A regional school authority is equipping classes of 10 to 14 year olds for lessons in graphical programming. It needs a two-wheel-drive robot car kit with a friendly cat face that turns to look around and measure distance. Pupils program it from their laptops, let it follow tape on the floor, and watch it find its way round obstacles.

The cars run indoors on desks, smooth floors, paper mats and access ramps. Pupils will drive them into walls and hold the wheels. They should be able to see the electronics, and teachers must be able to change cells without tools. Between lessons each car stands ready in its own bay of a storage rack. The schools already own protected 18650 cells, chargers and USB Micro-B leads. The tender goes to the lowest compliant price.

| Need | Target or limit |
|---|---|
| Volume | 3,000 cars a year |
| Storage bay | 180 mm long, 150 wide, 150 high, with the head turned any way |
| Mass with cells | 650 g at most |
| Speed on a level floor | at least 0.5 m/s |
| Ramp | 1:12, up and down |
| Mat edge | 3 mm, on and off |
| Head | looks at least 80° to each side |
| Distance measured | 50 mm to 2 m |
| Line followed | dark tape, 19 mm wide, on a light floor |
| Supply | 7.4 V nominal, from the schools' cells: 18.5 × 68.5 mm, 2.6 Ah |
| Running time | 90 minutes of driving |
| Driving into a wall at full speed | no damage, with the head turned any way |
| Wheel held still by hand | no damage |
| Programming lead | USB Micro-B |
| Price | 80 euros at most, without cells |

---

## What the floor and the pupils ask

I size the drive at the mass limit, 650 g or 6.4 N. A 1:12 ramp takes 6.4 × 0.083 = 0.53 N. With 5% of the weight allowed for rolling, the push is 0.85 N. At full speed a bump carries 0.5 × 0.65 × 0.68² = 0.15 J.

The price rules out large tools. I spend moulds only on the wheels, where 6,000 equal pairs of hub and tyre a year share them. Everything else is cut and formed from sheet, etched or bought.

## Keeping the tyres on the ground

| Support besides the two wheels | At the limits | Verdict |
|---|---|---|
| One front ball | a hard start can lift the nose, and only the tail stops it, at about 19° | loses |
| Front and rear balls, both on the floor | at the ramp's foot the front ball rises 88/12 = 7.3 mm, which lifts the axle 7.3 × 30/118 = 1.9 mm | tyres lose grip |
| Front ball on the floor, rear ball 3.5 mm clear | the body can rock back about 3.5/30 rad, or 7°; the ramp needs 4.8° | chosen |

Both balls are the same bought caster, 15 mm high. The rear one stands in a pocket pressed 3.5 mm into the bottom plate, so it also clears a 3 mm mat.

The axle is 111 mm behind the front wall and 88 mm behind the front ball. I estimate the centre of mass 17 mm ahead of it, which puts 1 − 17/88 = 81% of the weight on the tyres. An axle at mid-length would lie ahead of the centre of mass, even with the motors moved along, and the car would sit on its tail.

## Wheels and gearmotors

A 65 mm wheel at 200 rpm runs at π × 0.065 × 200/60 = 0.68 m/s unloaded. The bought 1:48 gearmotor gives that at 6 V. The same motor geared 1:120 would reach only 0.27 m/s.

| Axis | Needed | Available |
|---|---|---|
| Each wheel, on the ramp | 0.85 × 0.0325/2 = 0.014 N m | 0.02 lasting, 0.08 stalled |
| Head, to 500°/s in 0.05 s | 18 g at 25 mm: 0.002 N m | 0.05 lasting, 0.15 stalled |

The wheel's load acts 13 mm outside the gearbox. At 2.6 N a wheel, the nylon shaft sees 34 N mm over a section modulus of about 10 mm³, or 3.4 MPa, where nylon bears about 20 MPa in lasting reversed bending. It can therefore carry the wheel alone, and a separate axle would only add cost.

## A box that is also the bumper

A moulded body would need the largest tool in the car. A stack of flat plates would leave motors and wires open to fingers. I fold a box 95 wide, 35 high and 161 long from 1.5 mm aluminium, with return lips that take the bottom plate.

The battery box is 43 mm wide, and only 36 mm is free between the inner shaft ends of the motors. It therefore goes on the deck, where its lid slides off by hand. From front to back the deck carries the head, finger room for the plugs, the 47 mm controller and the battery box.

## A head that looks sideways

Three fixed sensors would leave gaps between them. A triangulating infrared sensor covers either the near or the far end of 50 mm to 2 m. One ultrasonic module on a 9 g servo does both jobs, and its two cans make the cat's eyes.

As the head turns, its cheeks reach 29.8 mm from the pan axis. The front wall stands 32 mm ahead of that axis, so it leads the head at every angle and takes the bump. In a 150 mm box it would stand only 21 mm ahead, and beyond about 5° a can or cheek would lead it, by up to 9 mm. The module plugs into a small board on the servo horn and lifts off by hand. That board's edge lies 0.3 mm behind the chin and stops the head from tipping forward on its pins.

## Seeing the tape

Five reflective sensors stand 13 mm apart, closer than the tape's 19 mm, so at least one is over the tape wherever it runs under the row. Their board hangs in a second pocket, with the eyes about 8 mm above the floor.

## Pieces and processes

| Piece | Material | Process, and what it asks of the shape |
|---|---|---|
| Chassis | aluminium 5052-H32, 1.5 mm | laser, six bends, anodised; relief slots and open corner seams |
| Bottom plate | the same | turret punch; pockets with 45° walls |
| Wheel hubs, 2 | ABS | injection moulding; 1° draft |
| Tyres, 2 | natural rubber | moulding; beads that stretch off the mandrel |
| Two panels | clear acrylic, 1.5 mm | laser; they leave the circuit visible |
| Servo plate, cat face | blue acrylic, 3 mm | laser; play on fitted holes |
| Three circuit boards | FR4, 1.6 mm | etched and soldered |

Bought: gearmotors, servo, ultrasonic module, casters, battery box, connectors, switches, pillars, spacers, fasteners, grommet, cable ties and foam tape.

## Power, stalls and leads

Two cells in series give 7.4 V. A converter limits the motor supply to 6 V, so no program can overdrive the motors. A held motor draws 0.9 A, under the bridge's 1.2 A, and its own resettable fuse opens by 0.8 A.

The battery plug has a 2.5 mm pitch and enters none of the 2.0 mm sockets. The head's ribbon rises close to the pan axis, where it mostly twists. Motor leads are tied to their cans, and a grommet guards the battery lead.

## Building and repairing it

1. Casters and line sensor go on the bottom plate.
2. The controller, its panels and spacers are stacked on four long screws and set on the deck as one unit.
3. Pillars, battery box, servo and motors follow while the underside is open.
4. The motor, servo and battery leads and the line sensor's ribbon come up through the deck, and four screws close the box.
5. The head, the remaining plugs, cells and wheels go on last.

A wheel comes off with one screw. To change a motor, its wheel comes off first, which bares the motor's bolts, and the same four screws open the box.

## Check against the brief

| Target | Verdict |
|---|---|
| 3,000 a year | met: only the wheels need moulds, and 6,000/250 = 24 hubs and 24 tyres a working day are within reach of one mould each |
| Bay 180 × 150 × 150 mm | met: 161 × 133 × 129; a turned cheek stays behind the front wall and adds nothing |
| 650 g | about 550 g estimated; to be weighed |
| 0.5 m/s | 0.68 unloaded; to be tested loaded |
| Ramp 1:12 | torque and rocking angle suffice by calculation; to be tested |
| 3 mm mat | to be tested. The rear ball clears it by 0.5, but the front caster's rounded cup, 2.8 above the floor, meets the edge before the ball does. The ball needs about 1.2 × tan 60° = 2.1 N, and the tyres up to 6.4 × 13.6/32.5 = 2.7 N, above the motors' lasting 1.2 N but under their stalled 4.9 N |
| Head 80° each way | not shown yet: 90° in the model, but the horn's 21 teeth can set it 360/42 = 8.6° off centre, which leaves 81°; the servo's travel must be measured |
| 50 mm to 2 m | module rated 20 mm to 4 m; to be tested in the head |
| 19 mm tape | to be tested |
| 7.4 V from the schools' cells | voltage met: 2 × 3.7 = 7.4 V. The drawn bay leaves 7.5 mm lengthwise for contacts and springs, but only 0.5 across; the bought box must be tried with these cells |
| 90 minutes | 2.6 Ah/1.2 A = 2.2 h at rated torques; to be tested |
| Wall at full speed | the box's front wall meets the wall first, as it leads the turned head by at least 32 − 29.8 = 2.2 mm; to be tested, straight ahead and at the other head angles |
| Held wheel | fuse provided; to be tested |
| USB Micro-B | met: socket on the controller's front edge |
| 80 euros | not costed; quotes for all pieces and the assembly must be added up before the tender. It is served by the stock gearmotors, the body folded without a mould, and one hub and tyre for both sides |

Three more weak spots stay open. Play in the plastic gearboxes lets the wheels lean slightly; I have to measure that against the 1.9 mm between rim and bolt heads. A full-power start can rock the car onto its rear ball, so the software must raise the power gradually. There are no wheel encoders, so straight runs depend on how well the motors match; the buyer has yet to say how straight they must be.

design.py (build123d, millimetres) builds the pieces and their assembly, and ends with product, the parts list, where each made piece names the folder of its shop programs. Its other words: bodies: what moves as one, the first standing still; joins: how the copies of a body hold; joints: a tree, each at 0 in the pose drawn; flexible: thin and springy; rolls: how it runs on the floor; cables: drawn only; order: each copy with the way it comes from, and how far; show: about six seconds of the product at work; along: threaded on before the wire is fixed; yearly: how many are made in a year; spec: the ratings, loads, sizes and flows of such a product; drives: what moves each axis. Part 1 of 2:

FILE: design.py
"""Two-wheel teaching robot car with a panning cat face. It drives toward -y; its left side is +x."""

import math

from build123d import *


# Clearance holes
M3_HOLE = 3.2
M3_WIDE_HOLE = 3.4
M2_HOLE = 2.4

# Chassis: a box folded down from its deck, with a return lip under each end
SHEET = 1.5
BEND_R = 1.5
BODY_W = 95
BODY_H = 35
FRONT_Y, REAR_Y = -11, 150  # the front wall leads the head by 2, whichever way that is turned
BODY_L = REAR_Y - FRONT_Y
CLEARANCE = 15
FLOOR_Z = CLEARANCE + SHEET
DECK_Z = FLOOR_Z + BODY_H
END_W = 87  # the end walls leave an open seam to each side wall
RELIEF_W, RELIEF_DEPTH = 1.5, 4.6
CORNER_R = 1.5
LIP_W = 19
LIP_NOTCH_W, LIP_NOTCH_DEPTH = 32, 12  # room for the rear caster's pocket; both lips are cut alike
LIP_SCREW_X, LIP_SCREW_IN = 24, 9
LIP_SCREWS = [(side * LIP_SCREW_X, y) for y in (FRONT_Y + LIP_SCREW_IN, REAR_Y - LIP_SCREW_IN) for side in (-1, 1)]
RIVET_NUT_HOLE, RIVET_NUT_HEAD_D, RIVET_NUT_HEAD_T = 5, 8, 0.8  # blind rivet nut M3, set from below
RIVET_NUT_BODY, RIVET_NUT_L, RIVET_NUT_THREAD, RIVET_NUT_NECK = 4.9, 8.2, 3.7, 3.7  # under its head
END_H = BODY_H - RIVET_NUT_HEAD_T  # the bottom plate bears on the rivet nuts' heads
POCKET_H = 3.5  # of the two pockets that are embossed up into the bottom plate
SPARE_HOLES = [(-29.5, 20), (29.5, 20)]  # for accessories
IDLER_Y, IDLER_HOLE = 20, 4.2
SUPPLY_HOLE_Y, SUPPLY_HOLE_Z, SUPPLY_HOLE = REAR_Y - 12, 28, 12  # passes the battery's plug
GROMMET_BORE, GROMMET_D, GROMMET_FLANGE = 8, 16, 2  # grommet 12 x 8
BOARD_Y = 80.5  # leaves room for a finger between the servo plate and the front plugs
SERVO_SLOT = (17, 50, 11, 6)  # x, y, width, length
POWER_SLOT = (-31.5, BOARD_Y, 7, 27)
RIBBON_SLOT = (30.5, BOARD_Y - 3, 7, 18)

# Smile in the front wall; heights from the floor
SMILE_NOSE_D, SMILE_NOSE_Z = 8, 33.3
SMILE_EYE_D, SMILE_EYE_X, SMILE_EYE_Z = 5, 9, 37.2
BROW_HALF, BROW_Z, BROW_RISE = 3.7, 42, 1.1
GRIN_HALF, GRIN_END_Z, GRIN_LOW_Z = 12.5, 33.6, 24.4
SMILE_STROKE = 1.9

# Wheels
WHEEL_D, TYRE_W, TRACK = 65, 15, 118
AXLE_Y = 100
AXLE_Z = WHEEL_D / 2
RIM_D, RIM_W, RIM_WALL = 54, 14.4, 1.8
TYRE_WALL, TYRE_SIDE = 2.8, 2.4  # a hollow shell
TYRE_STRETCH = 0.8  # its beads are moulded so much under the rim's radius
CROWN_DROP, SHOULDER_R = 0.8, 1.2
TREAD_PITCHES, TREAD_DEPTH, GROOVE_W = 30, 1.3, 0.8
RING_GROOVE_AT, RING_GROOVE_W, RING_GROOVE_DEPTH = 2.9, 0.5, 0.7
SIPE_FROM, SIPE_SLANT = 1.2, 0.8
CENTRE_RIB_HALF, CENTRE_RIB_STEP = 1.1, 0.2
BLOCK_U_FROM, BLOCK_U_W = 3.9, 4.2
CROWN_RIB_W, CROSS_RIBS, CROSS_RIB_W = 1.4, 24, 1.3  # they carry the tread and centre the tyre
WEB_Z, WEB_T = 3, 2
WEB_HOLES, WEB_HOLE_AT, WEB_HOLE_L, WEB_HOLE_W = 8, 16, 11, 7
SPOKE_W, SPOKE_H = 1.2, 4
BOSS_D, BOSS_GAP, BOSS_FLOOR = 9, 0.8, 1.6
SCREW_WELL_D, HUB_PLAY = 5.4, 0.1
CRUSH_R, CRUSH_GRIP, CRUSH_PITCH, CRUSH_RAMP = 0.45, 0.2, 2.2, 2  # crush ribs, so much under the shaft's size
DRAFT, INNER_R, LEAD_IN = 1, 0.6, 0.4

# TT gearmotor 1:48 with a shaft on both sides
TT_L, TT_W, TT_T = 70, 22.5, 18.8
TT_NOSE, TT_TAIL = 11.3, 26.3
TT_SHAFT_D, TT_FLAT, TT_SHAFT_OUT, TT_SHAFT_HOLE = 5.4, 3.7, 9, 1.8
TT_BOLT_AT, TT_BOLT_PITCH, TT_BOLT_HOLE = 20.5, 17.5, 3
TT_PEG_AT, TT_PEG_D, TT_LUG_AT, TT_LUG_R, TT_HOOK_AT = 11, 4, 14.3, 2.7, 16
TT_CAN_D, TT_CAN_FLAT, TT_CAP_L, TT_TAB_PITCH = 20.2, 15.1, 5, 7
TT_END = TT_L - TT_LUG_AT - TT_LUG_R
TT_TAB_AT = TT_END - 5
TT_TAB_Z = (TT_T + TT_CAN_FLAT) / 2
TIE_AT, TIE_W, TIE_T, TIE_HEAD = 38, 2.5, 1, (4.7, 5, 3.6)  # cable tie 2.5 x 100
SHAFT_HOLE = 8
WALL_X = BODY_W / 2 - SHEET
SHAFT_END_Z = WALL_X + TT_SHAFT_OUT - TRACK / 2  # along the hub, from the tyre's middle

# Ball casters 12 x 15. The rear one stands in a pocket, clear of the floor by the pocket's height,
# so that the tyres keep their load at the foot of a ramp of 6 degrees, and with either ball on a mat of 3.
BALL_D, BALL_PLAY = 12, 0.2
CASTER_Y, REAR_CASTER_Y = 12, 130
CASTER_POCKET = (23, 17, 6)  # width, length and corner radius of its flat
CASTER_TOP = CLEARANCE - BALL_D / 2  # heights from the ball's centre
CUP_D, CUP_BORE, CUP_LIP, CUP_ROUND = 15.6, 12.7, -3.2, 1.6
CASTER_PITCH, EAR_D, EAR_END, EAR_PILOT = 17, 5, 0.8, 1.7
CASTER_HOLES = [(-CASTER_PITCH / 2, 0), (CASTER_PITCH / 2, 0)]
WINDOW_X, WINDOW_W, WINDOW_LOW, WINDOW_TOP = 5.3, 1.8, 2.6, 7.2
SEAT_D, SEAT_LOW, SEAT_WALL = 12.4, 3.2, 1.3
BARB_R, BARB_H, BARB_PLAY = 6.7, 2.4, 0.15

# Controller stack
BOARD_T, SMALL_BOARD_CORNER = 1.6, 2
BOARD_W, BOARD_CORNER = 71, 3.5
BOARD_L = 47
STACK_HOLES = [(sx * (BOARD_W / 2 - BOARD_CORNER), sy * (BOARD_L / 2 - BOARD_CORNER)) for sy in (-1, 1) for sx in (-1, 1)]
STACK_POSTS = [(x, BOARD_Y + y) for x, y in STACK_HOLES]
SHORT_PILLAR, TALL_PILLAR, PILLAR_AF, PILLAR_STUD, PILLAR_BORE = 6, 12, 4.7, 6, 1.5
PANEL_T, SPACER_D, SPACER_H = 1.5, 7, 6
LOWER_PANEL_Z = DECK_Z + SHORT_PILLAR
BOARD_Z = LOWER_PANEL_Z + PANEL_T + SPACER_H
UPPER_PANEL_Z = BOARD_Z + BOARD_T + SPACER_H
BUTTON_AT = {"reset": (-20, 19.3), "user": (-7, 19.3)}
BUTTON_NOTCH_W, BUTTON_NOTCH_DEPTH = 28, 11
BUTTON_W, BUTTON_H, BUTTON_BODY_H, BUTTON_D, BUTTON_TRAVEL = 6, 7, 3.5, 3.5, 0.25  # tactile switch 6 x 6 x 7
BUTTON_SPAN, BUTTON_LEG_PITCH = 9, 4.5
PLUG_NOTCH_W, PLUG_NOTCH_DEPTH = 30, 9  # in the lower panel
BUZZER_AT, SOUND_HOLE = (-19.5, 8), 4
USB_EDGE = 2.7  # from the socket's origin to the board's edge
USB_AT = (-22.5, USB_EDGE - BOARD_L / 2)
USB_MOUTH_W, USB_MOUTH_H, USB_SHELL, USB_BACK, USB_FLARE = 6.9, 1.85, 0.3, 1.7, 0.6  # USB Micro-B
SWITCH_AT, SWITCH_TURN, SWITCH_L, SWITCH_W, SWITCH_H = (-32.6, -4.75), -90, 9, 3.6, 3.5
SWITCH_PEG, SWITCH_PEG_PITCH, SWITCH_PIN_PITCH = 0.9, 6.8, 2.5

# JST PH connectors, 2.0 pitch, entered from the side
PH_PITCH, PH_SOCKET_H, PH_MOUTH, PH_BACK, PH_FLOOR = 2, 5.5, 4.4, 1.6, 0.5
PH_PLUG_T, PH_PLUG_IN, PH_PLUG_OUT, PH_GRIP = 4.5, 4.8, 2, 0.02
PH_WIRE_Z = PH_FLOOR + PH_PLUG_T / 2
SOCKET_IN = PH_MOUTH + 0.8
# ways, x, y on the board, turn (0: the mouth faces -y), on the underside
SOCKETS = {
    "i2c": (4, -7.5, SOCKET_IN - BOARD_L / 2, 0, False),
    "analogue": (4, 8.5, SOCKET_IN - BOARD_L / 2, 0, False),
    "servo": (3, 21.5, SOCKET_IN - BOARD_L / 2, 0, False),
    "line": (7, BOARD_W / 2 - SOCKET_IN, RIBBON_SLOT[1] - BOARD_Y, 90, False),
    "spi": (7, -15.5, SOCKET_IN - BOARD_L / 2, 0, True),
    "sonar": (4, 7.5, SOCKET_IN - BOARD_L / 2, 0, True),
    "uart": (4, 21, SOCKET_IN - BOARD_L / 2, 0, True),
    "right motor": (2, SOCKET_IN - BOARD_W / 2, -9.5, -90, True),
    "left motor": (2, SOCKET_IN - BOARD_W / 2, 0, -90, True),
}

# JST XH connector, 2.5 pitch, for the battery alone: its plug enters no PH socket
XH_PITCH, XH_W, XH_H, XH_L, XH_MOUTH, XH_BACK, XH_PIN, XH_HOLE = 2.5, 7.4, 6.1, 7, 9.2, 2.3, 0.64, 1
XH_PLUG_W, XH_PLUG_T, XH_PLUG_IN, XH_PLUG_OUT, XH_WIRE_Z = 5.8, 4.1, 5, 2.6, 3.2
XH_PINS = [(-XH_PITCH / 2, 0), (XH_PITCH / 2, 0)]
BATTERY_SOCKET = (2, XH_MOUTH + 0.2 - BOARD_W / 2, 9.5, -90, True)

# Line sensor, hung in a pocket under the bottom plate; its eyes are 8 above the floor
LINE_W, LINE_L, LINE_Y, LINE_SPACER = 66, 23, 64.5, 2
LINE_Z = CLEARANCE + POCKET_H - LINE_SPACER - BOARD_T
LINE_POCKET, LINE_POCKET_Y = (65, 32, 3), LINE_Y + 5
LINE_EYES = [(k * 13, -4.5) for k in range(-2, 3)]
LINE_WINDOW_W, LINE_WINDOW_L, LINE_WINDOW_R, LINE_WINDOW_Y = 21, 18, 2, LINE_Y + 10  # for its socket and ribbon
LINE_CLIP_HOLE, LINE_CLIP_PITCH = 2.5, 3.8  # for the clips of a TCRT5000
LINE_HOLES = [(-19.5, 7), (19.5, 7)]
LINE_SOCKET = (7, 0, LINE_L / 2 - SOCKET_IN, 180, False)

# Battery box for two 18650 cells
BOX_L, BOX_H, BOX_R = 89, 22, 1.5
BOX_W, BOX_WALL, BOX_FLOOR, LID_T = 43, 2.2, 1.9, 1.4
BOX_Y = REAR_Y - BOX_W / 2 - 1
BOX_SEAM_Z, BOX_SEAM = 13.8, 0.3
CELL_D, CELL_L, CELL_PITCH = 18.5, 68.5, 19.8  # 18650 with its protection board
BAY_FROM, BAY_TO = -33.5, 42.5  # the switch has the room at the -x end
CONTACT_T, CONTACT_BUTTON, SPRING_WIRE, SPRING_PRESS = 0.4, 0.6, 0.7, 0.3
BOX_SCREWS, BOX_RIB_L = [(-22, 0), (22, 0)], 32  # between the cells
KNOB_Y, KNOB_Z, KNOB_OUT = -11, 12, 1.6
BOX_SWITCH = (6, 12, 6)  # the body behind the knob
LID_CATCH = 0.4
BOX_LEAD_Y, BOX_LEAD_Z = SUPPLY_HOLE_Y - BOX_Y, 5

# Micro servo 9 g and its plate
ACRYLIC_T = 3
PAN_Y = 21  # the sonar's cans end behind the front wall, which is the bumper
SERVO_L, SERVO_W, SERVO_AXIS = 22.8, 12.2, 6.1
SERVO_UP, SERVO_DOWN, SERVO_PLAY = 6.8, 15.9, 0.3
SERVO_EARS, SERVO_EAR_T, SERVO_EAR_PITCH, SERVO_EAR_HOLE, SERVO_EAR_SLIT = 32.3, 2.5, 27.8, 2, 1.1
COLLAR_D, COLLAR_H, GEAR_COVER_D = 11.6, 4, 5.6
SPLINE_D, SPLINE_H, SPLINE_TEETH = 4.8, 3, 21
SERVO_LEAD_Z = -11.2
SERVO_MID = SERVO_L / 2 - SERVO_AXIS
SERVO_EAR_HOLES = [(0, SERVO_MID - SERVO_EAR_PITCH / 2), (0, SERVO_MID + SERVO_EAR_PITCH / 2)]
HORN_TOP = SERVO_UP + COLLAR_H + SPLINE_H + 1.2
HORN_HUB_D, HORN_REACH, HORN_T, HORN_PILOT = 7.2, 16, 1.5, 1
HORN_HOLE_FROM, HORN_HOLE_PITCH, HORN_HOLES = 7.7, 2.2, 4
HORN_SCREWS = [(-HORN_HOLE_FROM, 0), (HORN_HOLE_FROM, 0)]
LEAD_NOTCH_W, LEAD_NOTCH_DEPTH = 4.4, 1.1  # lets the servo's lead through the plate
PLATE_W, PLATE_FRONT, PLATE_R = 32, -15, 3  # from the pan axis
PLATE_REAR, TONGUE_W, TONGUE_END = 15.5, 18, 22.5
PLATE_HOLES = [(x, y) for y in (-10, 11.5) for x in (-12.8, 12.8)]
PLATE_POSTS = [(x, PAN_Y + y) for x, y in PLATE_HOLES]
PLATE_Z = DECK_Z + TALL_PILLAR
SERVO_Z = PLATE_Z + ACRYLIC_T
LEAD_ROOM = 5.2  # the deck's window reaches so far ahead of the servo

# Sonar adapter, on the horn
ADAPTER_W, ADAPTER_REAR, ADAPTER_CENTRE_HOLE, ADAPTER_SCREW_HOLE = 21, 15, 2.2, 1.7
ADAPTER_Z = SERVO_Z + HORN_TOP
ADAPTER_SOCKET = (4, 0, ADAPTER_REAR - SOCKET_IN, 180, False)
HEADER_Y, HEADER_PITCH, HEADER_H, HEADER_PIN, HEADER_PIN_L, HEADER_HOLE = -4.5, 2.54, 8.5, 0.64, 6, 1  # 0.1 inch header
HEADER_PINS = [((k - 1.5) * HEADER_PITCH, 0) for k in range(4)]

# HC-SR04 sonar
SONAR_W, SONAR_H = 45, 20
CAN_D, CAN_PITCH, CAN_L, CAN_MOUTH, CAN_RECESS = 16, 26, 12, 12.8, 1.5
MESH_PITCH, MESH_SLIT = 1, 0.2
CRYSTAL_W, CRYSTAL_H, CRYSTAL_L, CRYSTAL_UP, CRYSTAL_FLANGE = 10, 3.8, 3.6, 7.2, 0.4
HEADER_DOWN = 11.9  # from the eyes to the underside of the sonar's pin bar
EYE_Z = ADAPTER_Z + BOARD_T + HEADER_H + HEADER_DOWN
SONAR_Y = PAN_Y + HEADER_Y - HEADER_PITCH / 2 - BOARD_T  # the board's front
EYES = [(-CAN_PITCH / 2, 0), (CAN_PITCH / 2, 0)]

# Cat face: the right half, from the middle between the eyes
EYE_PLAY = 0.4  # a laser can't hold a push fit on the cans, so a pad of tape keeps the face on
PAD_W, PAD_H, PAD_AT, FACE_GAP = 9, 13, -2, 1
EAR_TIP, EAR_ROOT, EAR_ROOT_R, EAR_TIP_R = (15.2, 26), (7.7, 13.2), 4, 0.3
TEMPLE, CHEEK, JOWL, JAW, CHIN = (24.9, 9), (27.5, -8), (25.1, -15.8), (20.2, -22), (0, -29.4)
WHISKER_ROOTS, WHISKER_W, WHISKER_ANGLE = [(17.7, -13.5), (16.3, -19.3)], 2.4, 20
NOSE_W, NOSE_H, NOSE_AT, PHILTRUM_W = 6, 3.4, -12.6, 2.3
MOUTH, MOUTH_W = [(0.3, -18.8), (3.6, -19.9), (8.1, -18.2)], 1.9
CRYSTAL_PLAY = 0.4
CHIN_GAP = 0.3  # the adapter's edge stops the chin when a bump throws the head forward
ADAPTER_FRONT = SONAR_Y - FACE_GAP + CHIN_GAP - PAN_Y

# Wires
WIRE_D, RIBBON_D, LOOP_R = 1.2, 1.1, 3.8
PLUG_DRAW = 6.5  # takes a plug out of its socket and past the board's edge

UP = (Align.CENTER, Align.CENTER, Align.MIN)
DOWN = (Align.CENTER, Align.CENTER, Align.MAX)


# ---------------------------------------------------------------- Chassis and covers

def deck_cutouts():
    """Seen from above."""
    with BuildSketch() as cut:
        with Locations(*STACK_POSTS, *PLATE_POSTS, *SPARE_HOLES, *[(x, BOX_Y + y) for x, y in BOX_SCREWS]):
            Circle(M3_WIDE_HOLE / 2)
        with Locations((0, PAN_Y + SERVO_MID - LEAD_ROOM / 2 + SERVO_PLAY)):
            RectangleRounded(SERVO_W + 4 * SERVO_PLAY, SERVO_L + LEAD_ROOM + 2 * SERVO_PLAY, 0.8)  # the servo's foot and lead
        for x, y, width, length in (SERVO_SLOT, POWER_SLOT, RIBBON_SLOT):
            with Locations((x, y)):
                RectangleRounded(width, length, 2)
    return cut.sketch


def smile_cutouts():
    """Across the front wall, and up from the floor."""
    with BuildSketch() as cut:
        with Locations((0, SMILE_NOSE_Z)):
            Circle(SMILE_NOSE_D / 2)
        for x in (-SMILE_EYE_X, SMILE_EYE_X):
            with Locations((x, SMILE_EYE_Z)):
                Circle(SMILE_EYE_D / 2)
            SlotArc(Edge.make_three_point_arc((x - BROW_HALF, BROW_Z), (x, BROW_Z + BROW_RISE), (x + BROW_HALF, BROW_Z)), SMILE_STROKE)
        SlotArc(Edge.make_three_point_arc((-GRIN_HALF, GRIN_END_Z), (0, GRIN_LOW_Z), (GRIN_HALF, GRIN_END_Z)), SMILE_STROKE)
    return cut.sketch


def wall_cutouts(side):
    """Along a side wall, and up from the floor."""
    with BuildSketch() as cut:
        with Locations((AXLE_Y, AXLE_Z)):
            Circle(SHAFT_HOLE / 2)
        with Locations((AXLE_Y - TT_PEG_AT, AXLE_Z)):
            Circle(TT_PEG_D / 2 + 0.25)
        with Locations((AXLE_Y - TT_BOLT_AT, AXLE_Z)), GridLocations(0, TT_BOLT_PITCH, 1, 2):
            Circle(M3_WIDE_HOLE / 2)
        with Locations((IDLER_Y, AXLE_Z)):
            Circle(IDLER_HOLE / 2)
        if side < 0:
            with Locations((SUPPLY_HOLE_Y, SUPPLY_HOLE_Z)):
                Circle(SUPPLY_HOLE / 2)
    return cut.sketch


def lip_cutouts():
    """Across a lip, and inward from its end wall's outer face."""
    with BuildSketch() as cut:
        with Locations((-LIP_SCREW_X, LIP_SCREW_IN), (LIP_SCREW_X, LIP_SCREW_IN)):
            Circle(RIVET_NUT_HOLE / 2)
        with Locations((0, LIP_W)):
            RectangleRounded(LIP_NOTCH_W, 2 * LIP_NOTCH_DEPTH, 2)
    return cut.sketch


def bend_reliefs():
    """Seen from above: one on each side of each end wall."""
    with BuildSketch() as cut:
        with Locations((0, (FRONT_Y + REAR_Y) / 2)), GridLocations(END_W + RELIEF_W, BODY_L, 2, 2):
            SlotOverall(2 * RELIEF_DEPTH, RELIEF_W, rotation=90)
    return cut.sketch


def make_chassis():
    """Origin: on the midline, at the deck's top; y is the car's."""
    outer_r = BEND_R + SHEET
    with BuildPart() as chassis:
        with BuildSketch(Plane.XZ.offset(-FRONT_Y)):  # deck and side walls
            RectangleRounded(BODY_W, 3 * BODY_H, outer_r, align=(Align.CENTER, Align.MAX))
            offset(amount=-SHEET, mode=Mode.SUBTRACT)
            Rectangle(BODY_W, BODY_H, align=(Align.CENTER, Align.MAX), mode=Mode.INTERSECT)
        extrude(amount=-BODY_L)
        fillet(chassis.edges().filter_by(Axis.X).group_by(Axis.Z)[0], CORNER_R)
        with Locations((0, FRONT_Y, 0), (0, REAR_Y, 0)):
            Box(END_W, 2 * outer_r, 2 * outer_r, mode=Mode.SUBTRACT)
        extrude(bend_reliefs(), amount=-outer_r, mode=Mode.SUBTRACT)
        with BuildSketch(Plane((0, FRONT_Y, 0), (0, 1, 0), (1, 0, 0))):  # end walls and lips
            RectangleRounded(BODY_L, END_H, outer_r, align=(Align.MIN, Align.MAX))
            offset(amount=-SHEET, mode=Mode.SUBTRACT)
            with Locations((BODY_L / 2, -END_H)):
                Rectangle(BODY_L - 2 * LIP_W, END_H, mode=Mode.SUBTRACT)
        extrude(amount=END_W / 2, both=True)
        extrude(deck_cutouts(), amount=-SHEET, mode=Mode.SUBTRACT)
        extrude(Plane((0, FRONT_Y, -DECK_Z), (1, 0, 0), (0, -1, 0)) * smile_cutouts(), amount=SHEET, both=True, mode=Mode.SUBTRACT)
        for side in (-1, 1):
            extrude(Plane((side * BODY_W / 2, 0, -DECK_Z), (0, 1, 0), (1, 0, 0)) * wall_cutouts(side), amount=SHEET, both=True, mode=Mode.SUBTRACT)
        for y, turn in ((FRONT_Y, 0), (REAR_Y, 180)):
            extrude(Location((0, y, -END_H), turn) * lip_cutouts(), amount=SHEET, mode=Mode.SUBTRACT)
    return chassis.part


def emboss(y, z, width, length, corner):
    """Stands on z, with walls at 45 degrees up to a flat of that size."""
    with BuildPart() as form:
        with BuildSketch(Plane.XY.offset(z)), Locations((0, y)):
            RectangleRounded(width + 2 * POCKET_H, length + 2 * POCKET_H, corner + POCKET_H)
        extrude(amount=POCKET_H, taper=45)
    return form.part


POCKETS = [(LINE_POCKET_Y, *LINE_POCKET), (REAR_CASTER_Y, *CASTER_POCKET)]
BOTTOM_M3_HOLES = LIP_SCREWS + [(x, LINE_Y + y) for x, y in LINE_HOLES]
BOTTOM_M2_HOLES = [(x, y) for y in (CASTER_Y, REAR_CASTER_Y) for x, _ in CASTER_HOLES]


def make_bottom_plate():
    """Origin: on the midline, on the underside; y is the car's."""
    with BuildPart() as plate:
        with BuildSketch(), Locations((0, FRONT_Y)):
            RectangleRounded(BODY_W, BODY_L, CORNER_R, align=(Align.CENTER, Align.MIN))
        extrude(amount=SHEET)
        for y, *flat in POCKETS:
            add(emboss(y, SHEET, *flat))
            add(emboss(y, 0, *flat), mode=Mode.SUBTRACT)
        with BuildSketch():
            with Locations(*BOTTOM_M3_HOLES):
                Circle(M3_WIDE_HOLE / 2)
            with Locations(*BOTTOM_M2_HOLES):
                Circle(M2_HOLE / 2)
            with Locations((0, LINE_WINDOW_Y)):
                RectangleRounded(LINE_WINDOW_W, LINE_WINDOW_L, LINE_WINDOW_R)
        extrude(amount=POCKET_H + SHEET, mode=Mode.SUBTRACT)
    return plate.part


def stack_outline():
    with BuildSketch() as outline:
        RectangleRounded(BOARD_W, BOARD_L, BOARD_CORNER)
        with Locations(*STACK_HOLES):
            Circle(M3_HOLE / 2, mode=Mode.SUBTRACT)
    return outline.sketch


def make_lower_panel():
    with BuildPart() as panel:
        with BuildSketch():
            add(stack_outline())
            with GridLocations(BOARD_W, 0, 2, 1):  # room for the battery's socket and a finger, whichever way round it lies
                RectangleRounded(2 * PLUG_NOTCH_DEPTH, PLUG_NOTCH_W, 2, mode=Mode.SUBTRACT)
        extrude(amount=PANEL_T)
    return panel.part


def make_upper_panel():
    buttons_x = sum(x for x, _ in BUTTON_AT.values()) / len(BUTTON_AT)
    with BuildPart() as panel:
        with BuildSketch():
            add(stack_outline())
            with Locations((buttons_x, BOARD_L / 2)):  # a finger presses either button here
                RectangleRounded(BUTTON_NOTCH_W, 2 * BUTTON_NOTCH_DEPTH, 4, mode=Mode.SUBTRACT)
            with Locations(BUZZER_AT):
                Circle(SOUND_HOLE / 2, mode=Mode.SUBTRACT)
        extrude(amount=PANEL_T)
    return panel.part


def make_servo_plate():
    """Origin: the pan axis, on the underside."""
    with BuildPart() as plate:
        with BuildSketch() as outline:
            with Locations((0, PLATE_FRONT)):
                Rectangle(PLATE_W, PLATE_REAR - PLATE_FRONT, align=(Align.CENTER, Align.MIN))
                Rectangle(TONGUE_W, TONGUE_END - PLATE_FRONT, align=(Align.CENTER, Align.MIN))
            fillet(outline.vertices(), PLATE_R)
            with Locations(*PLATE_HOLES):
                Circle(M3_HOLE / 2, mode=Mode.SUBTRACT)
            with Locations((0, SERVO_MID)):
                RectangleRounded(SERVO_W + 2 * SERVO_PLAY, SERVO_L + 2 * SERVO_PLAY, 0.5, mode=Mode.SUBTRACT)
                SlotCenterToCenter(SERVO_EAR_PITCH, M2_HOLE, rotation=90, mode=Mode.SUBTRACT)  # the ears' screws
            with Locations((0, -SERVO_AXIS - SERVO_PLAY)):
                RectangleRounded(LEAD_NOTCH_W, 2 * LEAD_NOTCH_DEPTH, 0.5, mode=Mode.SUBTRACT)
        extrude(amount=ACRYLIC_T)
    return plate.part


def make_cat_face():
    """Origin: between the eyes, on the back; z points forward."""
    left = lambda point: (-point[0], point[1])
    with BuildPart() as face:
        with BuildSketch() as outline:
            with BuildLine():
                Polyline(left(EAR_TIP), left(EAR_ROOT), EAR_ROOT, EAR_TIP)
                for points in ((EAR_TIP, TEMPLE, CHEEK), (CHEEK, JOWL, JAW)):
                    ThreePointArc(*points)
                    ThreePointArc(*map(left, points))
                ThreePointArc(JAW, CHIN, left(JAW))
            make_face()
            fillet(outline.vertices().group_by(Axis.Y)[-2], EAR_ROOT_R)
            fillet(outline.vertices().group_by(Axis.Y)[-1], EAR_TIP_R)
            with Locations(*EYES):
                Circle((CAN_D + EYE_PLAY) / 2, mode=Mode.SUBTRACT)
            with Locations((0, CRYSTAL_UP)):
                SlotOverall(CRYSTAL_W + 2 * CRYSTAL_PLAY, CRYSTAL_H + 2 * CRYSTAL_PLAY, mode=Mode.SUBTRACT)
            with Locations((0, NOSE_AT)):
                SlotOverall(NOSE_W, NOSE_H, mode=Mode.SUBTRACT)
                Rectangle(PHILTRUM_W, NOSE_AT - MOUTH[0][1], align=(Align.CENTER, Align.MAX), mode=Mode.SUBTRACT)
            for side in (-1, 1):
                SlotArc(Edge.make_three_point_arc(*[(side * x, y) for x, y in MOUTH]), MOUTH_W, mode=Mode.SUBTRACT)
                for x, y in WHISKER_ROOTS:
                    with Locations(Location((side * x, y), 90 - side * (90 - WHISKER_ANGLE))), Locations((CAN_D / 2, 0)):
                        SlotCenterToCenter(CAN_D, WHISKER_W, mode=Mode.SUBTRACT)
        extrude(amount=ACRYLIC_T)
    return face.part


# ---------------------------------------------------------------- Circuit boards

def make_controller_board():
    with BuildPart() as board:
        extrude(stack_outline(), amount=BOARD_T)
        with Locations(Location(SWITCH_AT, SWITCH_TURN)), GridLocations(SWITCH_PEG_PITCH, 0, 2, 1):
            Hole(SWITCH_PEG / 2)
        with Locations(Location(BATTERY_SOCKET[1:3], BATTERY_SOCKET[3])), Locations(*XH_PINS):
            Hole(XH_HOLE / 2)
    return board.part


def make_line_sensor_board():
    with BuildPart() as board:
        with BuildSketch():
            RectangleRounded(LINE_W, LINE_L, SMALL_BOARD_CORNER)
            with Locations(*LINE_HOLES):
                Circle(M3_HOLE / 2, mode=Mode.SUBTRACT)
            with Locations(*LINE_EYES), GridLocations(0, LINE_CLIP_PITCH, 1, 2):
                Circle(LINE_CLIP_HOLE / 2, mode=Mode.SUBTRACT)
        extrude(amount=BOARD_T)
    return board.part


def make_adapter_board():
    """Origin: the pan axis, on the underside."""
    with BuildPart() as board:
        with BuildSketch():
            with Locations((0, ADAPTER_FRONT)):
                RectangleRounded(ADAPTER_W, ADAPTER_REAR - ADAPTER_FRONT, SMALL_BOARD_CORNER, align=(Align.CENTER, Align.MIN))
            Circle(ADAPTER_CENTRE_HOLE / 2, mode=Mode.SUBTRACT)  # passes the horn's screw
            with Locations(*HORN_SCREWS):
                Circle(ADAPTER_SCREW_HOLE / 2, mode=Mode.SUBTRACT)
            with Locations((0, HEADER_Y)), Locations(*HEADER_PINS):
                Circle(HEADER_HOLE / 2, mode=Mode.SUBTRACT)
        extrude(amount=BOARD_T)
    return board.part


# ---------------------------------------------------------------- Wheels

def lean(height):
    """How far a moulded wall leans over that height."""
    return height * math.tan(math.radians(DRAFT))


def shaft_section(play=0.0):
    """The TT gearmotor's shaft: round, with two flats."""
    with BuildSketch() as section:
        Circle((TT_SHAFT_D + play) / 2)
        Rectangle(TT_FLAT + play, 2 * TT_SHAFT_D, mode=Mode.INTERSECT)
    return section.sketch


HUB_BOSS_END = BODY_W / 2 + BOSS_GAP - TRACK / 2
HUB_SCREW_SEAT = SHAFT_END_Z + BOSS_FLOOR
HUB_RIB_R = WHEEL_D / 2 - TYRE_WALL
HUB_RIB_HALF = TYRE_W / 2 - TYRE_SIDE


def make_wheel_hub():
    """Origin: the axle, in the tyre's middle plane; z points outward."""
    rim, inside, half, web_top = RIM_D / 2, RIM_D / 2 - RIM_WALL, RIM_W / 2, WEB_Z + WEB_T
    with BuildPart() as hub:
        with BuildSketch(Plane.XZ) as section:
            Polygon((M2_HOLE / 2, SHAFT_END_Z), (M2_HOLE / 2, HUB_SCREW_SEAT), (SCREW_WELL_D / 2, HUB_SCREW_SEAT),
                    (SCREW_WELL_D / 2 + lean(web_top - HUB_SCREW_SEAT), web_top), (inside, web_top), (inside + lean(half - web_top), half),
                    (rim, half), (rim, HUB_RIB_HALF), (rim + lean(HUB_RIB_HALF), CROWN_RIB_W / 2), (HUB_RIB_R, CROWN_RIB_W / 2), (HUB_RIB_R, -CROWN_RIB_W / 2),
                    (rim + lean(HUB_RIB_HALF), -CROWN_RIB_W / 2), (rim, -HUB_RIB_HALF), (rim, -half), (inside + lean(half + WEB_Z), -half), (inside, WEB_Z),
                    (BOSS_D / 2 + lean(WEB_Z - HUB_BOSS_END), WEB_Z), (BOSS_D / 2, HUB_BOSS_END), (M2_HOLE / 2, HUB_BOSS_END), align=None)
            fillet(section.vertices().filter_by_position(Axis.Y, WEB_Z, web_top).filter_by_position(Axis.X, BOSS_D / 2, inside), INNER_R)
            chamfer([corner for corner in section.vertices() if abs(corner.Y) == half and corner.X == rim], LEAD_IN)  # leads the tyre on
        revolve(axis=Axis.Z)
        with BuildSketch():  # cross ribs under the tread
            with PolarLocations(HUB_RIB_R - 0.1, CROSS_RIBS):
                Rectangle(HUB_RIB_R - rim + 0.6, CROSS_RIB_W, align=(Align.MAX, Align.CENTER))
        extrude(amount=HUB_RIB_HALF, both=True, taper=DRAFT)
        with BuildSketch(Plane.XY.offset(WEB_Z)):  # spokes behind the web
            with PolarLocations((inside + BOSS_D / 2) / 2, WEB_HOLES, start_angle=180 / WEB_HOLES):
                Rectangle(inside - BOSS_D / 2 + 1.4, SPOKE_W)
        extrude(amount=-SPOKE_H, taper=DRAFT)
        with BuildSketch(Plane.XY.offset(WEB_Z)):
            with PolarLocations(WEB_HOLE_AT, WEB_HOLES):
                SlotOverall(WEB_HOLE_L, WEB_HOLE_W)
        extrude(amount=WEB_T, mode=Mode.SUBTRACT)
        extrude(Plane.XY.offset(HUB_BOSS_END) * shaft_section(HUB_PLAY), amount=SHAFT_END_Z - HUB_BOSS_END, mode=Mode.SUBTRACT)
        chamfer(hub.faces().sort_by(Axis.Z)[0].inner_wires()[0].edges(), LEAD_IN)  # leads the shaft in
        inset = CRUSH_R - CRUSH_GRIP / 2
        with Locations((0, 0, HUB_BOSS_END + 2 * LEAD_IN + CRUSH_RAMP)):  # crush ribs, two on each flat
            with GridLocations(TT_FLAT + 2 * inset, CRUSH_PITCH, 2, 2):
                Cone(CRUSH_R / 2, CRUSH_R, CRUSH_RAMP, align=DOWN)
                Cylinder(CRUSH_R, SHAFT_END_Z - HUB_BOSS_END - CRUSH_RAMP, align=UP)
    return hub.part


def tread_pitch():
    """The grooves of one pitch: round the tyre, and across it."""
    step = math.pi * WHEEL_D / TREAD_PITCHES
    with BuildSketch() as grooves:
        with Locations((-step / 4, RING_GROOVE_AT)):  # cross groove, which runs on aslant up to the centre rib
            Rectangle(GROOVE_W, TYRE_W / 2, align=(Align.CENTER, Align.MIN))
            Polygon((GROOVE_W / 2, 0), (-GROOVE_W / 2, 0), (SIPE_SLANT - GROOVE_W / 2, SIPE_FROM - RING_GROOVE_AT), (SIPE_SLANT + GROOVE_W / 2, SIPE_FROM - RING_GROOVE_AT), align=None)
        with Locations((step / 4, BLOCK_U_FROM)):  # U in the shoulder block
            Rectangle(BLOCK_U_W, TYRE_W / 2, align=(Align.CENTER, Align.MIN))
        with Locations((step / 4, BLOCK_U_FROM + GROOVE_W)):
            Rectangle(BLOCK_U_W - 2 * GROOVE_W, TYRE_W / 2, align=(Align.CENTER, Align.MIN), mode=Mode.SUBTRACT)
        mirror(about=Plane.XZ)
    return grooves.sketch


def make_tyre():
    """Origin and axis as the hub's."""
    crown, half, bead = WHEEL_D / 2, TYRE_W / 2, RIM_D / 2 - TYRE_STRETCH
    with BuildPart() as tyre:
        with BuildSketch(Plane.XZ) as section:
            with BuildLine():
                ThreePointArc((crown - CROWN_DROP, -half), (crown - CENTRE_RIB_STEP, 0), (crown - CROWN_DROP, half))
                Polyline((crown - CROWN_DROP, half), (bead, half), (bead, HUB_RIB_HALF), (HUB_RIB_R, HUB_RIB_HALF),
                         (HUB_RIB_R, -HUB_RIB_HALF), (bead, -HUB_RIB_HALF), (bead, -half), (crown - CROWN_DROP, -half))
            make_face()
            fillet(section.vertices().group_by(Axis.X)[-1], SHOULDER_R)
            with Locations((crown, 0)):  # centre rib
                Rectangle(TREAD_DEPTH, 2 * CENTRE_RIB_HALF, align=(Align.MAX, Align.CENTER))
            with Locations((crown, RING_GROOVE_AT), (crown, -RING_GROOVE_AT)):
                Rectangle(2 * RING_GROOVE_DEPTH, RING_GROOVE_W, mode=Mode.SUBTRACT)
        revolve(axis=Axis.Z)
        grooves = extrude(Plane.YZ.offset(crown - TREAD_DEPTH) * tread_pitch(), amount=2 * TREAD_DEPTH, dir=(1, 0, 0), mode=Mode.PRIVATE)
        with PolarLocations(0, TREAD_PITCHES):
            add(grooves, mode=Mode.SUBTRACT)
    return tyre.part


# ---------------------------------------------------------------- Bought: ball caster
# Origin: the ball's centre.

def make_caster_cup():
    height = CASTER_TOP - CUP_LIP
    with BuildPart() as cup:
        with Locations((0, 0, CUP_LIP)):
            Cone(CUP_D / 2 - lean(height), CUP_D / 2, height, align=UP)
        fillet(cup.edges().group_by(Axis.Z)[0], CUP_ROUND)
        with BuildSketch(Plane.XY.offset(CASTER_TOP)):  # screw ears
            SlotCenterToCenter(CASTER_PITCH, EAR_D)
        extrude(amount=EAR_END - CASTER_TOP, taper=DRAFT)
        Sphere(BALL_D / 2 + BALL_PLAY, mode=Mode.SUBTRACT)
        Cone(CUP_BORE / 2 - lean(CASTER_TOP), CUP_BORE / 2, CASTER_TOP, align=UP, mode=Mode.SUBTRACT)
        chamfer(cup.faces().sort_by(Axis.Z)[-1].inner_wires()[0].edges(), LEAD_IN)
        with Locations((0, 0, CASTER_TOP)), Locations(*CASTER_HOLES):
            Hole(EAR_PILOT / 2)
        with Locations((0, 0, WINDOW_LOW)), GridLocations(2 * WINDOW_X, 0, 2, 1):  # windows for the seat's barbs
            Box(WINDOW_W, CUP_D, WINDOW_TOP - WINDOW_LOW, align=UP, mode=Mode.SUBTRACT)
    return cup.part


BARB_TOP = WINDOW_TOP - BARB_PLAY


def seat_barbs():
    """Four pieces of a ramped bead, one in each window of the cup."""
    edge = SEAT_D / 2
    with BuildPart() as barbs:
        with BuildSketch(Plane.XZ):
            Polygon((edge - 0.5, BARB_TOP), (edge - 0.5, BARB_TOP - BARB_H), (edge - 0.2, BARB_TOP - BARB_H), (BARB_R, BARB_TOP - 0.4), (BARB_R, BARB_TOP), align=None)
        revolve(axis=Axis.Z)
        with GridLocations(2 * WINDOW_X, 0, 2, 1):
            Box(WINDOW_W - 2 * BARB_PLAY, CUP_D, WINDOW_TOP, align=UP, mode=Mode.INTERSECT)
    return barbs.part


def make_caster_seat():
    """The ball bears in the dome, and the rim on the bottom plate."""
    edge = SEAT_D / 2
    with BuildPart() as seat:
        with BuildSketch(Plane.XZ):
            Polygon((0, SEAT_LOW), (edge - lean(BARB_TOP - SEAT_LOW), SEAT_LOW), (edge, BARB_TOP), (edge - lean(CASTER_TOP - BARB_TOP), CASTER_TOP),
                    (edge - SEAT_WALL, CASTER_TOP), (edge - SEAT_WALL - lean(CASTER_TOP - SEAT_LOW), SEAT_LOW + SEAT_WALL), (0, SEAT_LOW + SEAT_WALL), align=None)
        revolve(axis=Axis.Z)
        with BuildSketch(Plane.XZ):  # dome
            Circle(BALL_D / 2 + SEAT_WALL)
            with Locations((0, SEAT_LOW + SEAT_WALL)):
                Rectangle(edge - SEAT_WALL / 2, BALL_D, align=Align.MIN, mode=Mode.INTERSECT)
        revolve(axis=Axis.Z)
        with Locations((0, 0, -BALL_PLAY / 2)):
            Sphere((BALL_D + BALL_PLAY) / 2, mode=Mode.SUBTRACT)
        add(seat_barbs())
    return seat.part


def make_ball():
    with BuildPart() as ball:
        Sphere(BALL_D / 2)
    return ball.part


# ---------------------------------------------------------------- Bought: TT gearmotor
# Origin: the output axis, on the side that is bolted to the wall; the motor lies toward -x.
# Gearbox and can are drawn solid, without gears and rotor

def make_gearbox():
    middle = TT_T / 2
    with BuildPart() as box:
        with Locations((-TT_TAIL, 0, 0)):
            Box(TT_TAIL + TT_NOSE, TT_W, TT_T, align=(Align.MIN, Align.CENTER, Align.MIN))
        fillet(box.edges().filter_by(Axis.Z).group_by(Axis.X)[-1], 5)
        fillet(box.edges().filter_by(Axis.Z).group_by(Axis.X)[0], 1.5)
        chamfer(box.faces().sort_by(Axis.Z)[-1].edges() + box.faces().sort_by(Axis.Z)[0].edges(), 0.5)
        with BuildSketch(Plane.XY.offset(middle + 2)):  # seam between the two shells
            Rectangle(TT_L, TT_L)
            with Locations(((TT_NOSE - TT_TAIL) / 2, 0)):
                RectangleRounded(TT_TAIL + TT_NOSE - 0.6, TT_W - 0.6, 4.7, mode=Mode.SUBTRACT)
        extrude(amount=0.3, mode=Mode.SUBTRACT)
        with BuildSketch(Plane.XY.offset(middle)):  # front lug
            with Locations((TT_NOSE, 0)):
                SlotCenterToCenter(2 * (TT_LUG_AT - TT_NOSE), 2 * TT_LUG_R)
            with Locations((TT_LUG_AT, 0)):
                Circle(1.5, mode=Mode.SUBTRACT)
        extrude(amount=1.5, both=True)
        with Locations((0, 0, TT_T)):
            Cylinder(4.5, 0.8)  # bearing collar
        with Locations((-TT_PEG_AT, 0, 0)):
            Cylinder(TT_PEG_D / 2, 2, align=DOWN)
        with Locations((-TT_HOOK_AT, 0, middle)):
            Box(2, TT_W + 1.6, 3)  # hooks for the strap
        with Locations((-TT_BOLT_AT, 0, 0)), GridLocations(0, TT_BOLT_PITCH, 1, 2):
            Hole(TT_BOLT_HOLE / 2)
        Hole(TT_SHAFT_D / 2 + 0.05)
    return box.part


def motor_section():
    with BuildSketch() as section:
        Circle(TT_CAN_D / 2)
        Rectangle(TT_CAN_D, TT_CAN_FLAT, mode=Mode.INTERSECT)
    return section.sketch


TT_CAP_AT = TT_END - 3 - TT_CAP_L


def make_motor_can():
    with BuildPart() as can:
        extrude(Plane((-TT_TAIL, 0, TT_T / 2), (0, 1, 0), (1, 0, 0)) * motor_section(), amount=TT_TAIL - TT_CAP_AT)
    return can.part


def make_motor_cap():
    with BuildPart() as cap:
        extrude(Plane((-TT_CAP_AT, 0, TT_T / 2), (0, 1, 0), (1, 0, 0)) * motor_section(), amount=-TT_CAP_L)
        with BuildSketch(Plane((-TT_CAP_AT - TT_CAP_L, 0, TT_T / 2), (0, 1, 0), (1, 0, 0))):
            Circle(5)  # rear bearing
        extrude(amount=-2)
    return cap.part


def make_motor_tabs():
    """The two brush tabs, with a 100 nF disc across them."""
    with BuildPart() as tabs:
        with Locations((-TT_TAB_AT, 0, TT_TAB_Z)), GridLocations(0, TT_TAB_PITCH, 1, 2):
            Box(0.4, 2.2, 2.5, align=UP)
        with Locations((-TT_TAB_AT, 0, TT_TAB_Z + 1)):
            Cylinder(0.25, TT_TAB_PITCH, rotation=(90, 0, 0))
        with Locations((1.5 - TT_TAB_AT, 0, TT_TAB_Z + 1)):
            Cylinder(2, 1.6)
    return tabs.part


def make_motor_strap():
    with BuildPart() as strap:
        with Locations((-TT_END, 0, TT_T / 2)):
            Box(TT_END - TT_HOOK_AT + 2, TT_W + 1.8, 5.4, align=(Align.MIN, Align.CENTER, Align.CENTER))
        with Locations((1 - TT_END, 0, TT_T / 2)):
            Box(TT_L, TT_W + 0.2, 6, align=(Align.MIN, Align.CENTER, Align.CENTER), mode=Mode.SUBTRACT)
        with Locations((-TT_HOOK_AT, 0, TT_T / 2)):
            Box(2.4, TT_W + 4, 3.4, mode=Mode.SUBTRACT)  # windows that catch the hooks
    return strap.part


def make_motor_tie():
    """Drawn tight round the can and its two leads, under the strap."""
    flat, leads = TT_CAN_FLAT / 2, TT_TAB_PITCH / 2 + WIRE_D / 2
    corner = math.sqrt((TT_CAN_D / 2) ** 2 - flat ** 2)
    with BuildSketch() as bundle:
        add(motor_section())
        Polygon((corner, flat), (leads, flat + WIRE_D), (-leads, flat + WIRE_D), (-corner, flat), align=None)
    with BuildPart() as tie:
        with BuildSketch(Plane((-TIE_AT, 0, TT_T / 2), (0, 1, 0), (1, 0, 0))):
            offset(bundle.sketch, TIE_T)
            add(bundle.sketch, mode=Mode.SUBTRACT)
        extrude(amount=TIE_W / 2, both=True)
        with Locations((-TIE_AT, 0, TT_TAB_Z + WIRE_D)):
            Box(*TIE_HEAD, align=UP)
    return tie.part


def make_motor_shaft():
    with BuildPart() as shaft:
        extrude(Plane.XY.offset(-TT_SHAFT_OUT) * shaft_section(), amount=TT_T + 2 * TT_SHAFT_OUT)
        Cylinder(TT_SHAFT_D / 2, TT_T, align=UP)  # round in its bearings
        with Locations((0, 0, -TT_SHAFT_OUT), (0, 0, TT_T + TT_SHAFT_OUT)):
            Cylinder(TT_SHAFT_HOLE / 2, 14, mode=Mode.SUBTRACT)  # for the wheel's screw
    return shaft.part


# ---------------------------------------------------------------- Bought: servo
# Origin: the output axis, level with the ears' underside.
# The case is drawn solid, without motor, gears and potentiometer

def make_servo_case():
    with BuildPart() as case:
        with Locations((0, SERVO_MID, -SERVO_DOWN)):
            Box(SERVO_W, SERVO_L, SERVO_UP + SERVO_DOWN, align=UP)
        fillet(case.edges().filter_by(Axis.Z), 0.6)
        for z in (SERVO_EAR_T + 1.2, SERVO_LEAD_Z + 1):  # seams between top, middle and base
            with BuildSketch(Plane.XY.offset(z)):
                with Locations((0, SERVO_MID)):
                    Rectangle(SERVO_W + 1, SERVO_L + 1)
                    Rectangle(SERVO_W - 0.5, SERVO_L - 0.5, mode=Mode.SUBTRACT)
            extrude(amount=0.25, mode=Mode.SUBTRACT)
        with BuildSketch():
            with Locations((0, SERVO_MID)):
                RectangleRounded(SERVO_W, SERVO_EARS, 1)
            with Locations(*SERVO_EAR_HOLES):
                Circle(SERVO_EAR_HOLE / 2, mode=Mode.SUBTRACT)
            with Locations((0, SERVO_MID)), GridLocations(0, SERVO_EARS, 1, 2):  # each hole is slit to the ear's end
                Rectangle(SERVO_EAR_SLIT, SERVO_EARS - SERVO_EAR_PITCH, mode=Mode.SUBTRACT)
        extrude(amount=SERVO_EAR_T)
        with BuildSketch(Plane.XY.offset(SERVO_UP)):  # covers of the output gear and the one before it
            Circle(COLLAR_D / 2)
            with Locations((0, COLLAR_D / 2 + 0.8)):
                Circle(GEAR_COVER_D / 2)
        extrude(amount=COLLAR_H)
        with Locations((0, 0, SERVO_UP + COLLAR_H)):
            Hole(SPLINE_D / 2 + 0.05, COLLAR_H)
        with Locations((0, -SERVO_AXIS, SERVO_LEAD_Z)):
            Box(3 * WIRE_D + 0.6, 2, WIRE_D + 0.6, mode=Mode.SUBTRACT)  # where the lead comes out
    return case.part


def make_servo_output():
    top = SERVO_UP + COLLAR_H + SPLINE_H
    with BuildPart() as output:
        with Locations((0, 0, SERVO_UP)):
            Cylinder(SPLINE_D / 2, COLLAR_H + SPLINE_H, align=UP)
        with Locations((0, 0, top)):
            with PolarLocations(SPLINE_D / 2, SPLINE_TEETH):
                Box(0.5, 0.3, SPLINE_H - 0.4, align=DOWN, mode=Mode.SUBTRACT)
            Hole(1, SPLINE_H + 1)
    return output.part


def make_servo_horn():
    """With two arms."""
    low = SERVO_UP + COLLAR_H + 0.5
    with BuildPart() as horn:
        with Locations((0, 0, low)):
            Cylinder(HORN_HUB_D / 2, HORN_TOP - low, align=UP)
        with BuildSketch(Plane.XY.offset(HORN_TOP)):
            SlotOverall(2 * HORN_REACH, 4.6)
            with Locations(*[(side * (HORN_HOLE_FROM + k * HORN_HOLE_PITCH), 0) for side in (-1, 1) for k in range(HORN_HOLES)]):
                Circle(HORN_PILOT / 2, mode=Mode.SUBTRACT)
        extrude(amount=-HORN_T)
        with Locations((0, 0, low)):
            Cylinder(SPLINE_D / 2, SPLINE_H - 0.5, align=UP, mode=Mode.SUBTRACT)
            with PolarLocations(SPLINE_D / 2, SPLINE_TEETH):
                Box(0.4, 0.26, SPLINE_H - 0.5, align=UP)
        Hole(ADAPTER_CENTRE_HOLE / 2)
    return horn.part


# ---------------------------------------------------------------- Bought: HC-SR04 sonar
# Origin: between the cans, on the board's front; z points forward.

def make_sonar_board():
    with BuildPart() as board:
        Box(SONAR_W, SONAR_H, BOARD_T, align=DOWN)
        with GridLocations(SONAR_W - 4, SONAR_H - 4, 2, 2):
            Hole(0.9)
    return board.part


def make_sonar_chips():
    """Amplifier, controller and driver, and the angled pin header, on the board's back."""
    with BuildPart() as chips:
        with Locations((0, 1.5, -BOARD_T)), GridLocations(CAN_PITCH / 2 + 1, 0, 3, 1):
            Box(3.9, 8.7, 1.5, align=DOWN)
        with Locations((0, HEADER_PITCH / 2 - HEADER_DOWN, -BOARD_T)):
            Box(4 * HEADER_PITCH, HEADER_PITCH, HEADER_PITCH, align=DOWN)
    return chips.part


def make_sonar_pins():
    axis = -BOARD_T - HEADER_PITCH / 2
    with BuildPart() as pins:
        with Locations((0, -HEADER_DOWN, axis)), Locations(*HEADER_PINS):
            Box(HEADER_PIN, HEADER_PIN_L, HEADER_PIN, align=(Align.CENTER, Align.MAX, Align.CENTER))
        with Locations((0, HEADER_PITCH - HEADER_DOWN, -BOARD_T)), Locations(*HEADER_PINS):
            Box(HEADER_PIN, 1.5, (HEADER_PITCH + HEADER_PIN) / 2, align=(Align.CENTER, Align.MIN, Align.MAX))
    return pins.part


def make_sonar_can():
    with BuildPart() as can:
        Cylinder(CAN_D / 2, CAN_L, align=UP)
        fillet(can.edges().group_by(Axis.Z)[-1], 0.5)
        with Locations((0, 0, CAN_L)):
            Hole(CAN_MOUTH / 2, CAN_RECESS)
    return can.part

def make_sonar_mesh():
    with BuildPart() as mesh:
        with Locations((0, 0, CAN_L - CAN_RECESS)):
            Cylinder(CAN_MOUTH / 2, CAN_RECESS - 0.5, align=UP)
        with BuildSketch(Plane.XY.offset(CAN_L - 0.5)):  # the weave
            for turn in (45, -45):
                with Locations(Rotation(0, 0, turn)), GridLocations(MESH_PITCH, 0, int(CAN_MOUTH / MESH_PITCH), 1):
                    Rectangle(MESH_SLIT, CAN_D)
        extrude(amount=-MESH_SLIT, mode=Mode.SUBTRACT)
    return mesh.part


def make_face_pad():
    with BuildPart() as pad:
        with Locations((0, PAD_AT, 0)):
            Box(PAD_W, PAD_H, FACE_GAP, align=UP)
    return pad.part


def make_sonar_crystal():
    with BuildPart() as crystal:
        with BuildSketch():
            with Locations((0, CRYSTAL_UP)):
                SlotOverall(CRYSTAL_W, CRYSTAL_H)
        extrude(amount=CRYSTAL_L)
        fillet(crystal.edges().group_by(Axis.Z)[-1], 0.4)
        with BuildSketch(), Locations((0, CRYSTAL_UP)):  # welded flange
            SlotOverall(CRYSTAL_W + 2 * CRYSTAL_FLANGE, CRYSTAL_H + 2 * CRYSTAL_FLANGE)
        extrude(amount=CRYSTAL_FLANGE)
    return crystal.part


# ---------------------------------------------------------------- Bought: battery box
# Origin: the middle of its underside; the cells lie along x.

CELL_Z = BOX_FLOOR + CELL_D / 2
CELL_SEAT = CONTACT_T + CONTACT_BUTTON


def lid_section(play):
    half = BOX_W / 2 - play
    with BuildSketch() as section:  # a dovetail
        Polygon((1 - half, -LID_T), (half - 1, -LID_T), (half - 2, 0), (2 - half, 0), align=None)
    return Plane((BOX_L / 2, 0, BOX_H), (0, 1, 0), (1, 0, 0)) * section.sketch


def make_battery_case():
    with BuildPart() as case:
        Box(BOX_L, BOX_W, BOX_H, align=UP)
        fillet(case.edges().filter_by(Axis.Z), BOX_R)
        fillet(case.faces().sort_by(Axis.Z)[0].edges() + case.faces().sort_by(Axis.Z)[-1].edges(), 1)
        with BuildSketch(Plane.XY.offset(BOX_SEAM_Z)):  # seam between the two shells
            Rectangle(BOX_L + 1, BOX_W + 1)
            RectangleRounded(BOX_L - 2 * BOX_SEAM, BOX_W - 2 * BOX_SEAM, BOX_R - BOX_SEAM, mode=Mode.SUBTRACT)
        extrude(amount=BOX_SEAM, mode=Mode.SUBTRACT)
        with Locations((BAY_FROM, 0, BOX_FLOOR)):
            Box(BAY_TO - BAY_FROM, BOX_W - 2 * BOX_WALL, BOX_H - BOX_FLOOR - LID_T, align=(Align.MIN, Align.CENTER, Align.MIN), mode=Mode.SUBTRACT)
        Box(BOX_RIB_L, CELL_PITCH - CELL_D - 0.2, CELL_Z + 1, align=UP)  # rib between the cells
        extrude(lid_section(0), amount=BAY_FROM - BOX_L / 2, mode=Mode.SUBTRACT)
        with Locations(*[(x, y, BOX_FLOOR) for x, y in BOX_SCREWS]):
            CounterSinkHole(M3_HOLE / 2, 3.4, counter_sink_angle=90)
        with Locations((-BOX_L / 2, KNOB_Y + 1.5, KNOB_Z)):
            Box(2 * BOX_WALL, 8, 2.8, mode=Mode.SUBTRACT)  # the switch's slot
            with Locations((BOX_WALL + BOX_SWITCH[0] / 2, 0, 0)):
                Box(*BOX_SWITCH, mode=Mode.SUBTRACT)
        with Locations((-BOX_L / 2, BOX_LEAD_Y, BOX_LEAD_Z)):
            Box(2, 2 * WIRE_D + 1.2, WIRE_D + 0.6, mode=Mode.SUBTRACT)  # where the leads come out
    return case.part


def make_battery_lid():
    with BuildPart() as lid:
        extrude(lid_section(0.05), amount=BAY_FROM - BOX_L / 2)
        with Locations((BOX_L / 2 - 12, 0, BOX_H)), GridLocations(2, 0, 5, 1):
            Box(0.8, 16, 0.8, mode=Mode.SUBTRACT)  # grip for the thumb
        with BuildSketch(Plane((BAY_TO - 0.05, 0, BOX_H - LID_T), (1, 0, 0), (0, -1, 0))):  # rides over the end wall, and drops in behind it
            Polygon((0, 0), (-3, 0), (-0.3, -LID_CATCH), align=None)
        extrude(amount=3, both=True)
    return lid.part


def make_battery_knob():
    with BuildPart() as knob:
        with Locations((BOX_WALL - BOX_L / 2, KNOB_Y, KNOB_Z)):
            Box(BOX_WALL + KNOB_OUT, 4.8, 2.6, align=(Align.MAX, Align.CENTER, Align.CENTER))
            with Locations((BOX_SWITCH[0] / 2, 1.5, 0)):
                Box(*BOX_SWITCH)
    return knob.part


# Where each cell's plus meets a button, and the way that the button looks; a spring meets its minus at the other end.
CELL_BUTTONS = [(BAY_FROM + CONTACT_T, -CELL_PITCH / 2, 90), (BAY_TO - CONTACT_T, CELL_PITCH / 2, -90)]


def make_battery_contacts():
    """Two end plates, and the bridge that puts the cells in series."""
    with BuildPart() as contacts:
        with Locations((BAY_FROM + CONTACT_T / 2, 0, CELL_Z)), GridLocations(0, CELL_PITCH, 1, 2):
            Box(CONTACT_T, 14, 13)
        with Locations((BAY_TO - CONTACT_T / 2, 0, CELL_Z)):
            Box(CONTACT_T, CELL_PITCH + 14, 13)
        with Locations(*[Location((x, y, CELL_Z), (0, turn, 0)) for x, y, turn in CELL_BUTTONS]):
            Cylinder(3, CONTACT_BUTTON, align=UP)
    return contacts.part


def make_battery_spring():
    """Conical, and drawn a little into the cell that it presses."""
    height = BAY_TO - BAY_FROM - CELL_L - CELL_SEAT - CONTACT_T + SPRING_PRESS - SPRING_WIRE
    ends = [Vector((-1) ** k * (5 - 0.35 * k), 0, SPRING_WIRE / 2 + height * k / 6) for k in range(7)]  # of each half turn
    with BuildPart() as spring:
        with BuildLine() as coil:
            for k, (a, b) in enumerate(zip(ends, ends[1:])):
                ThreePointArc(a, (a + b) / 2 + Vector(0, (-1) ** k * (b - a).length / 2, 0), b)
        with BuildSketch(Plane(ends[0], z_dir=(0, 1, 0))):
            Circle(SPRING_WIRE / 2)
        sweep(path=coil.wire())
    return spring.part


def make_cell():
    with BuildPart() as cell:
        Cylinder(CELL_D / 2, CELL_L - 1.2, align=UP)
        chamfer(cell.edges().filter_by(GeomType.CIRCLE), 0.4)
        Cylinder(3.3, CELL_L, align=UP)
    return cell.part


# ---------------------------------------------------------------- Bought: connectors
# Origin of the PH parts: the middle of the socket's footprint, on the board; the mouth faces -y.

def plug_width(ways):
    return ways * PH_PITCH + 1.8


def make_ph_socket(ways):
    width = plug_width(ways) + 2.1
    with BuildPart() as socket:
        with Locations((0, -PH_MOUTH, 0)):
            Box(width, PH_MOUTH + PH_BACK, PH_SOCKET_H, align=(Align.CENTER, Align.MIN, Align.MIN))
        with Locations((0, PH_BACK, 0)):
            with GridLocations(width - 0.8, 0, 2, 1):
                Box(0.8, 1.6, PH_SOCKET_H / 2, align=(Align.CENTER, Align.MIN, Align.MIN))  # cheeks
            with GridLocations(PH_PITCH, 0, ways, 1):
                Box(0.5, 2.6, 0.5, align=(Align.CENTER, Align.MIN, Align.MIN))  # solder tails
        with Locations((0, -PH_MOUTH, PH_WIRE_Z)):
            Box(plug_width(ways), 2 * PH_PLUG_IN, PH_PLUG_T, mode=Mode.SUBTRACT)
        with Locations((0, -PH_MOUTH, PH_SOCKET_H)):
            Box((ways - 1) * PH_PITCH - 0.6, PH_PLUG_IN, 2, mode=Mode.SUBTRACT)  # keyway
        with Locations((0, PH_PLUG_IN - PH_MOUTH, PH_WIRE_Z)), GridLocations(PH_PITCH, 0, ways, 1):
            Box(0.5, 3.4, 0.5, align=(Align.CENTER, Align.MAX, Align.CENTER))  # pins
    return socket.part
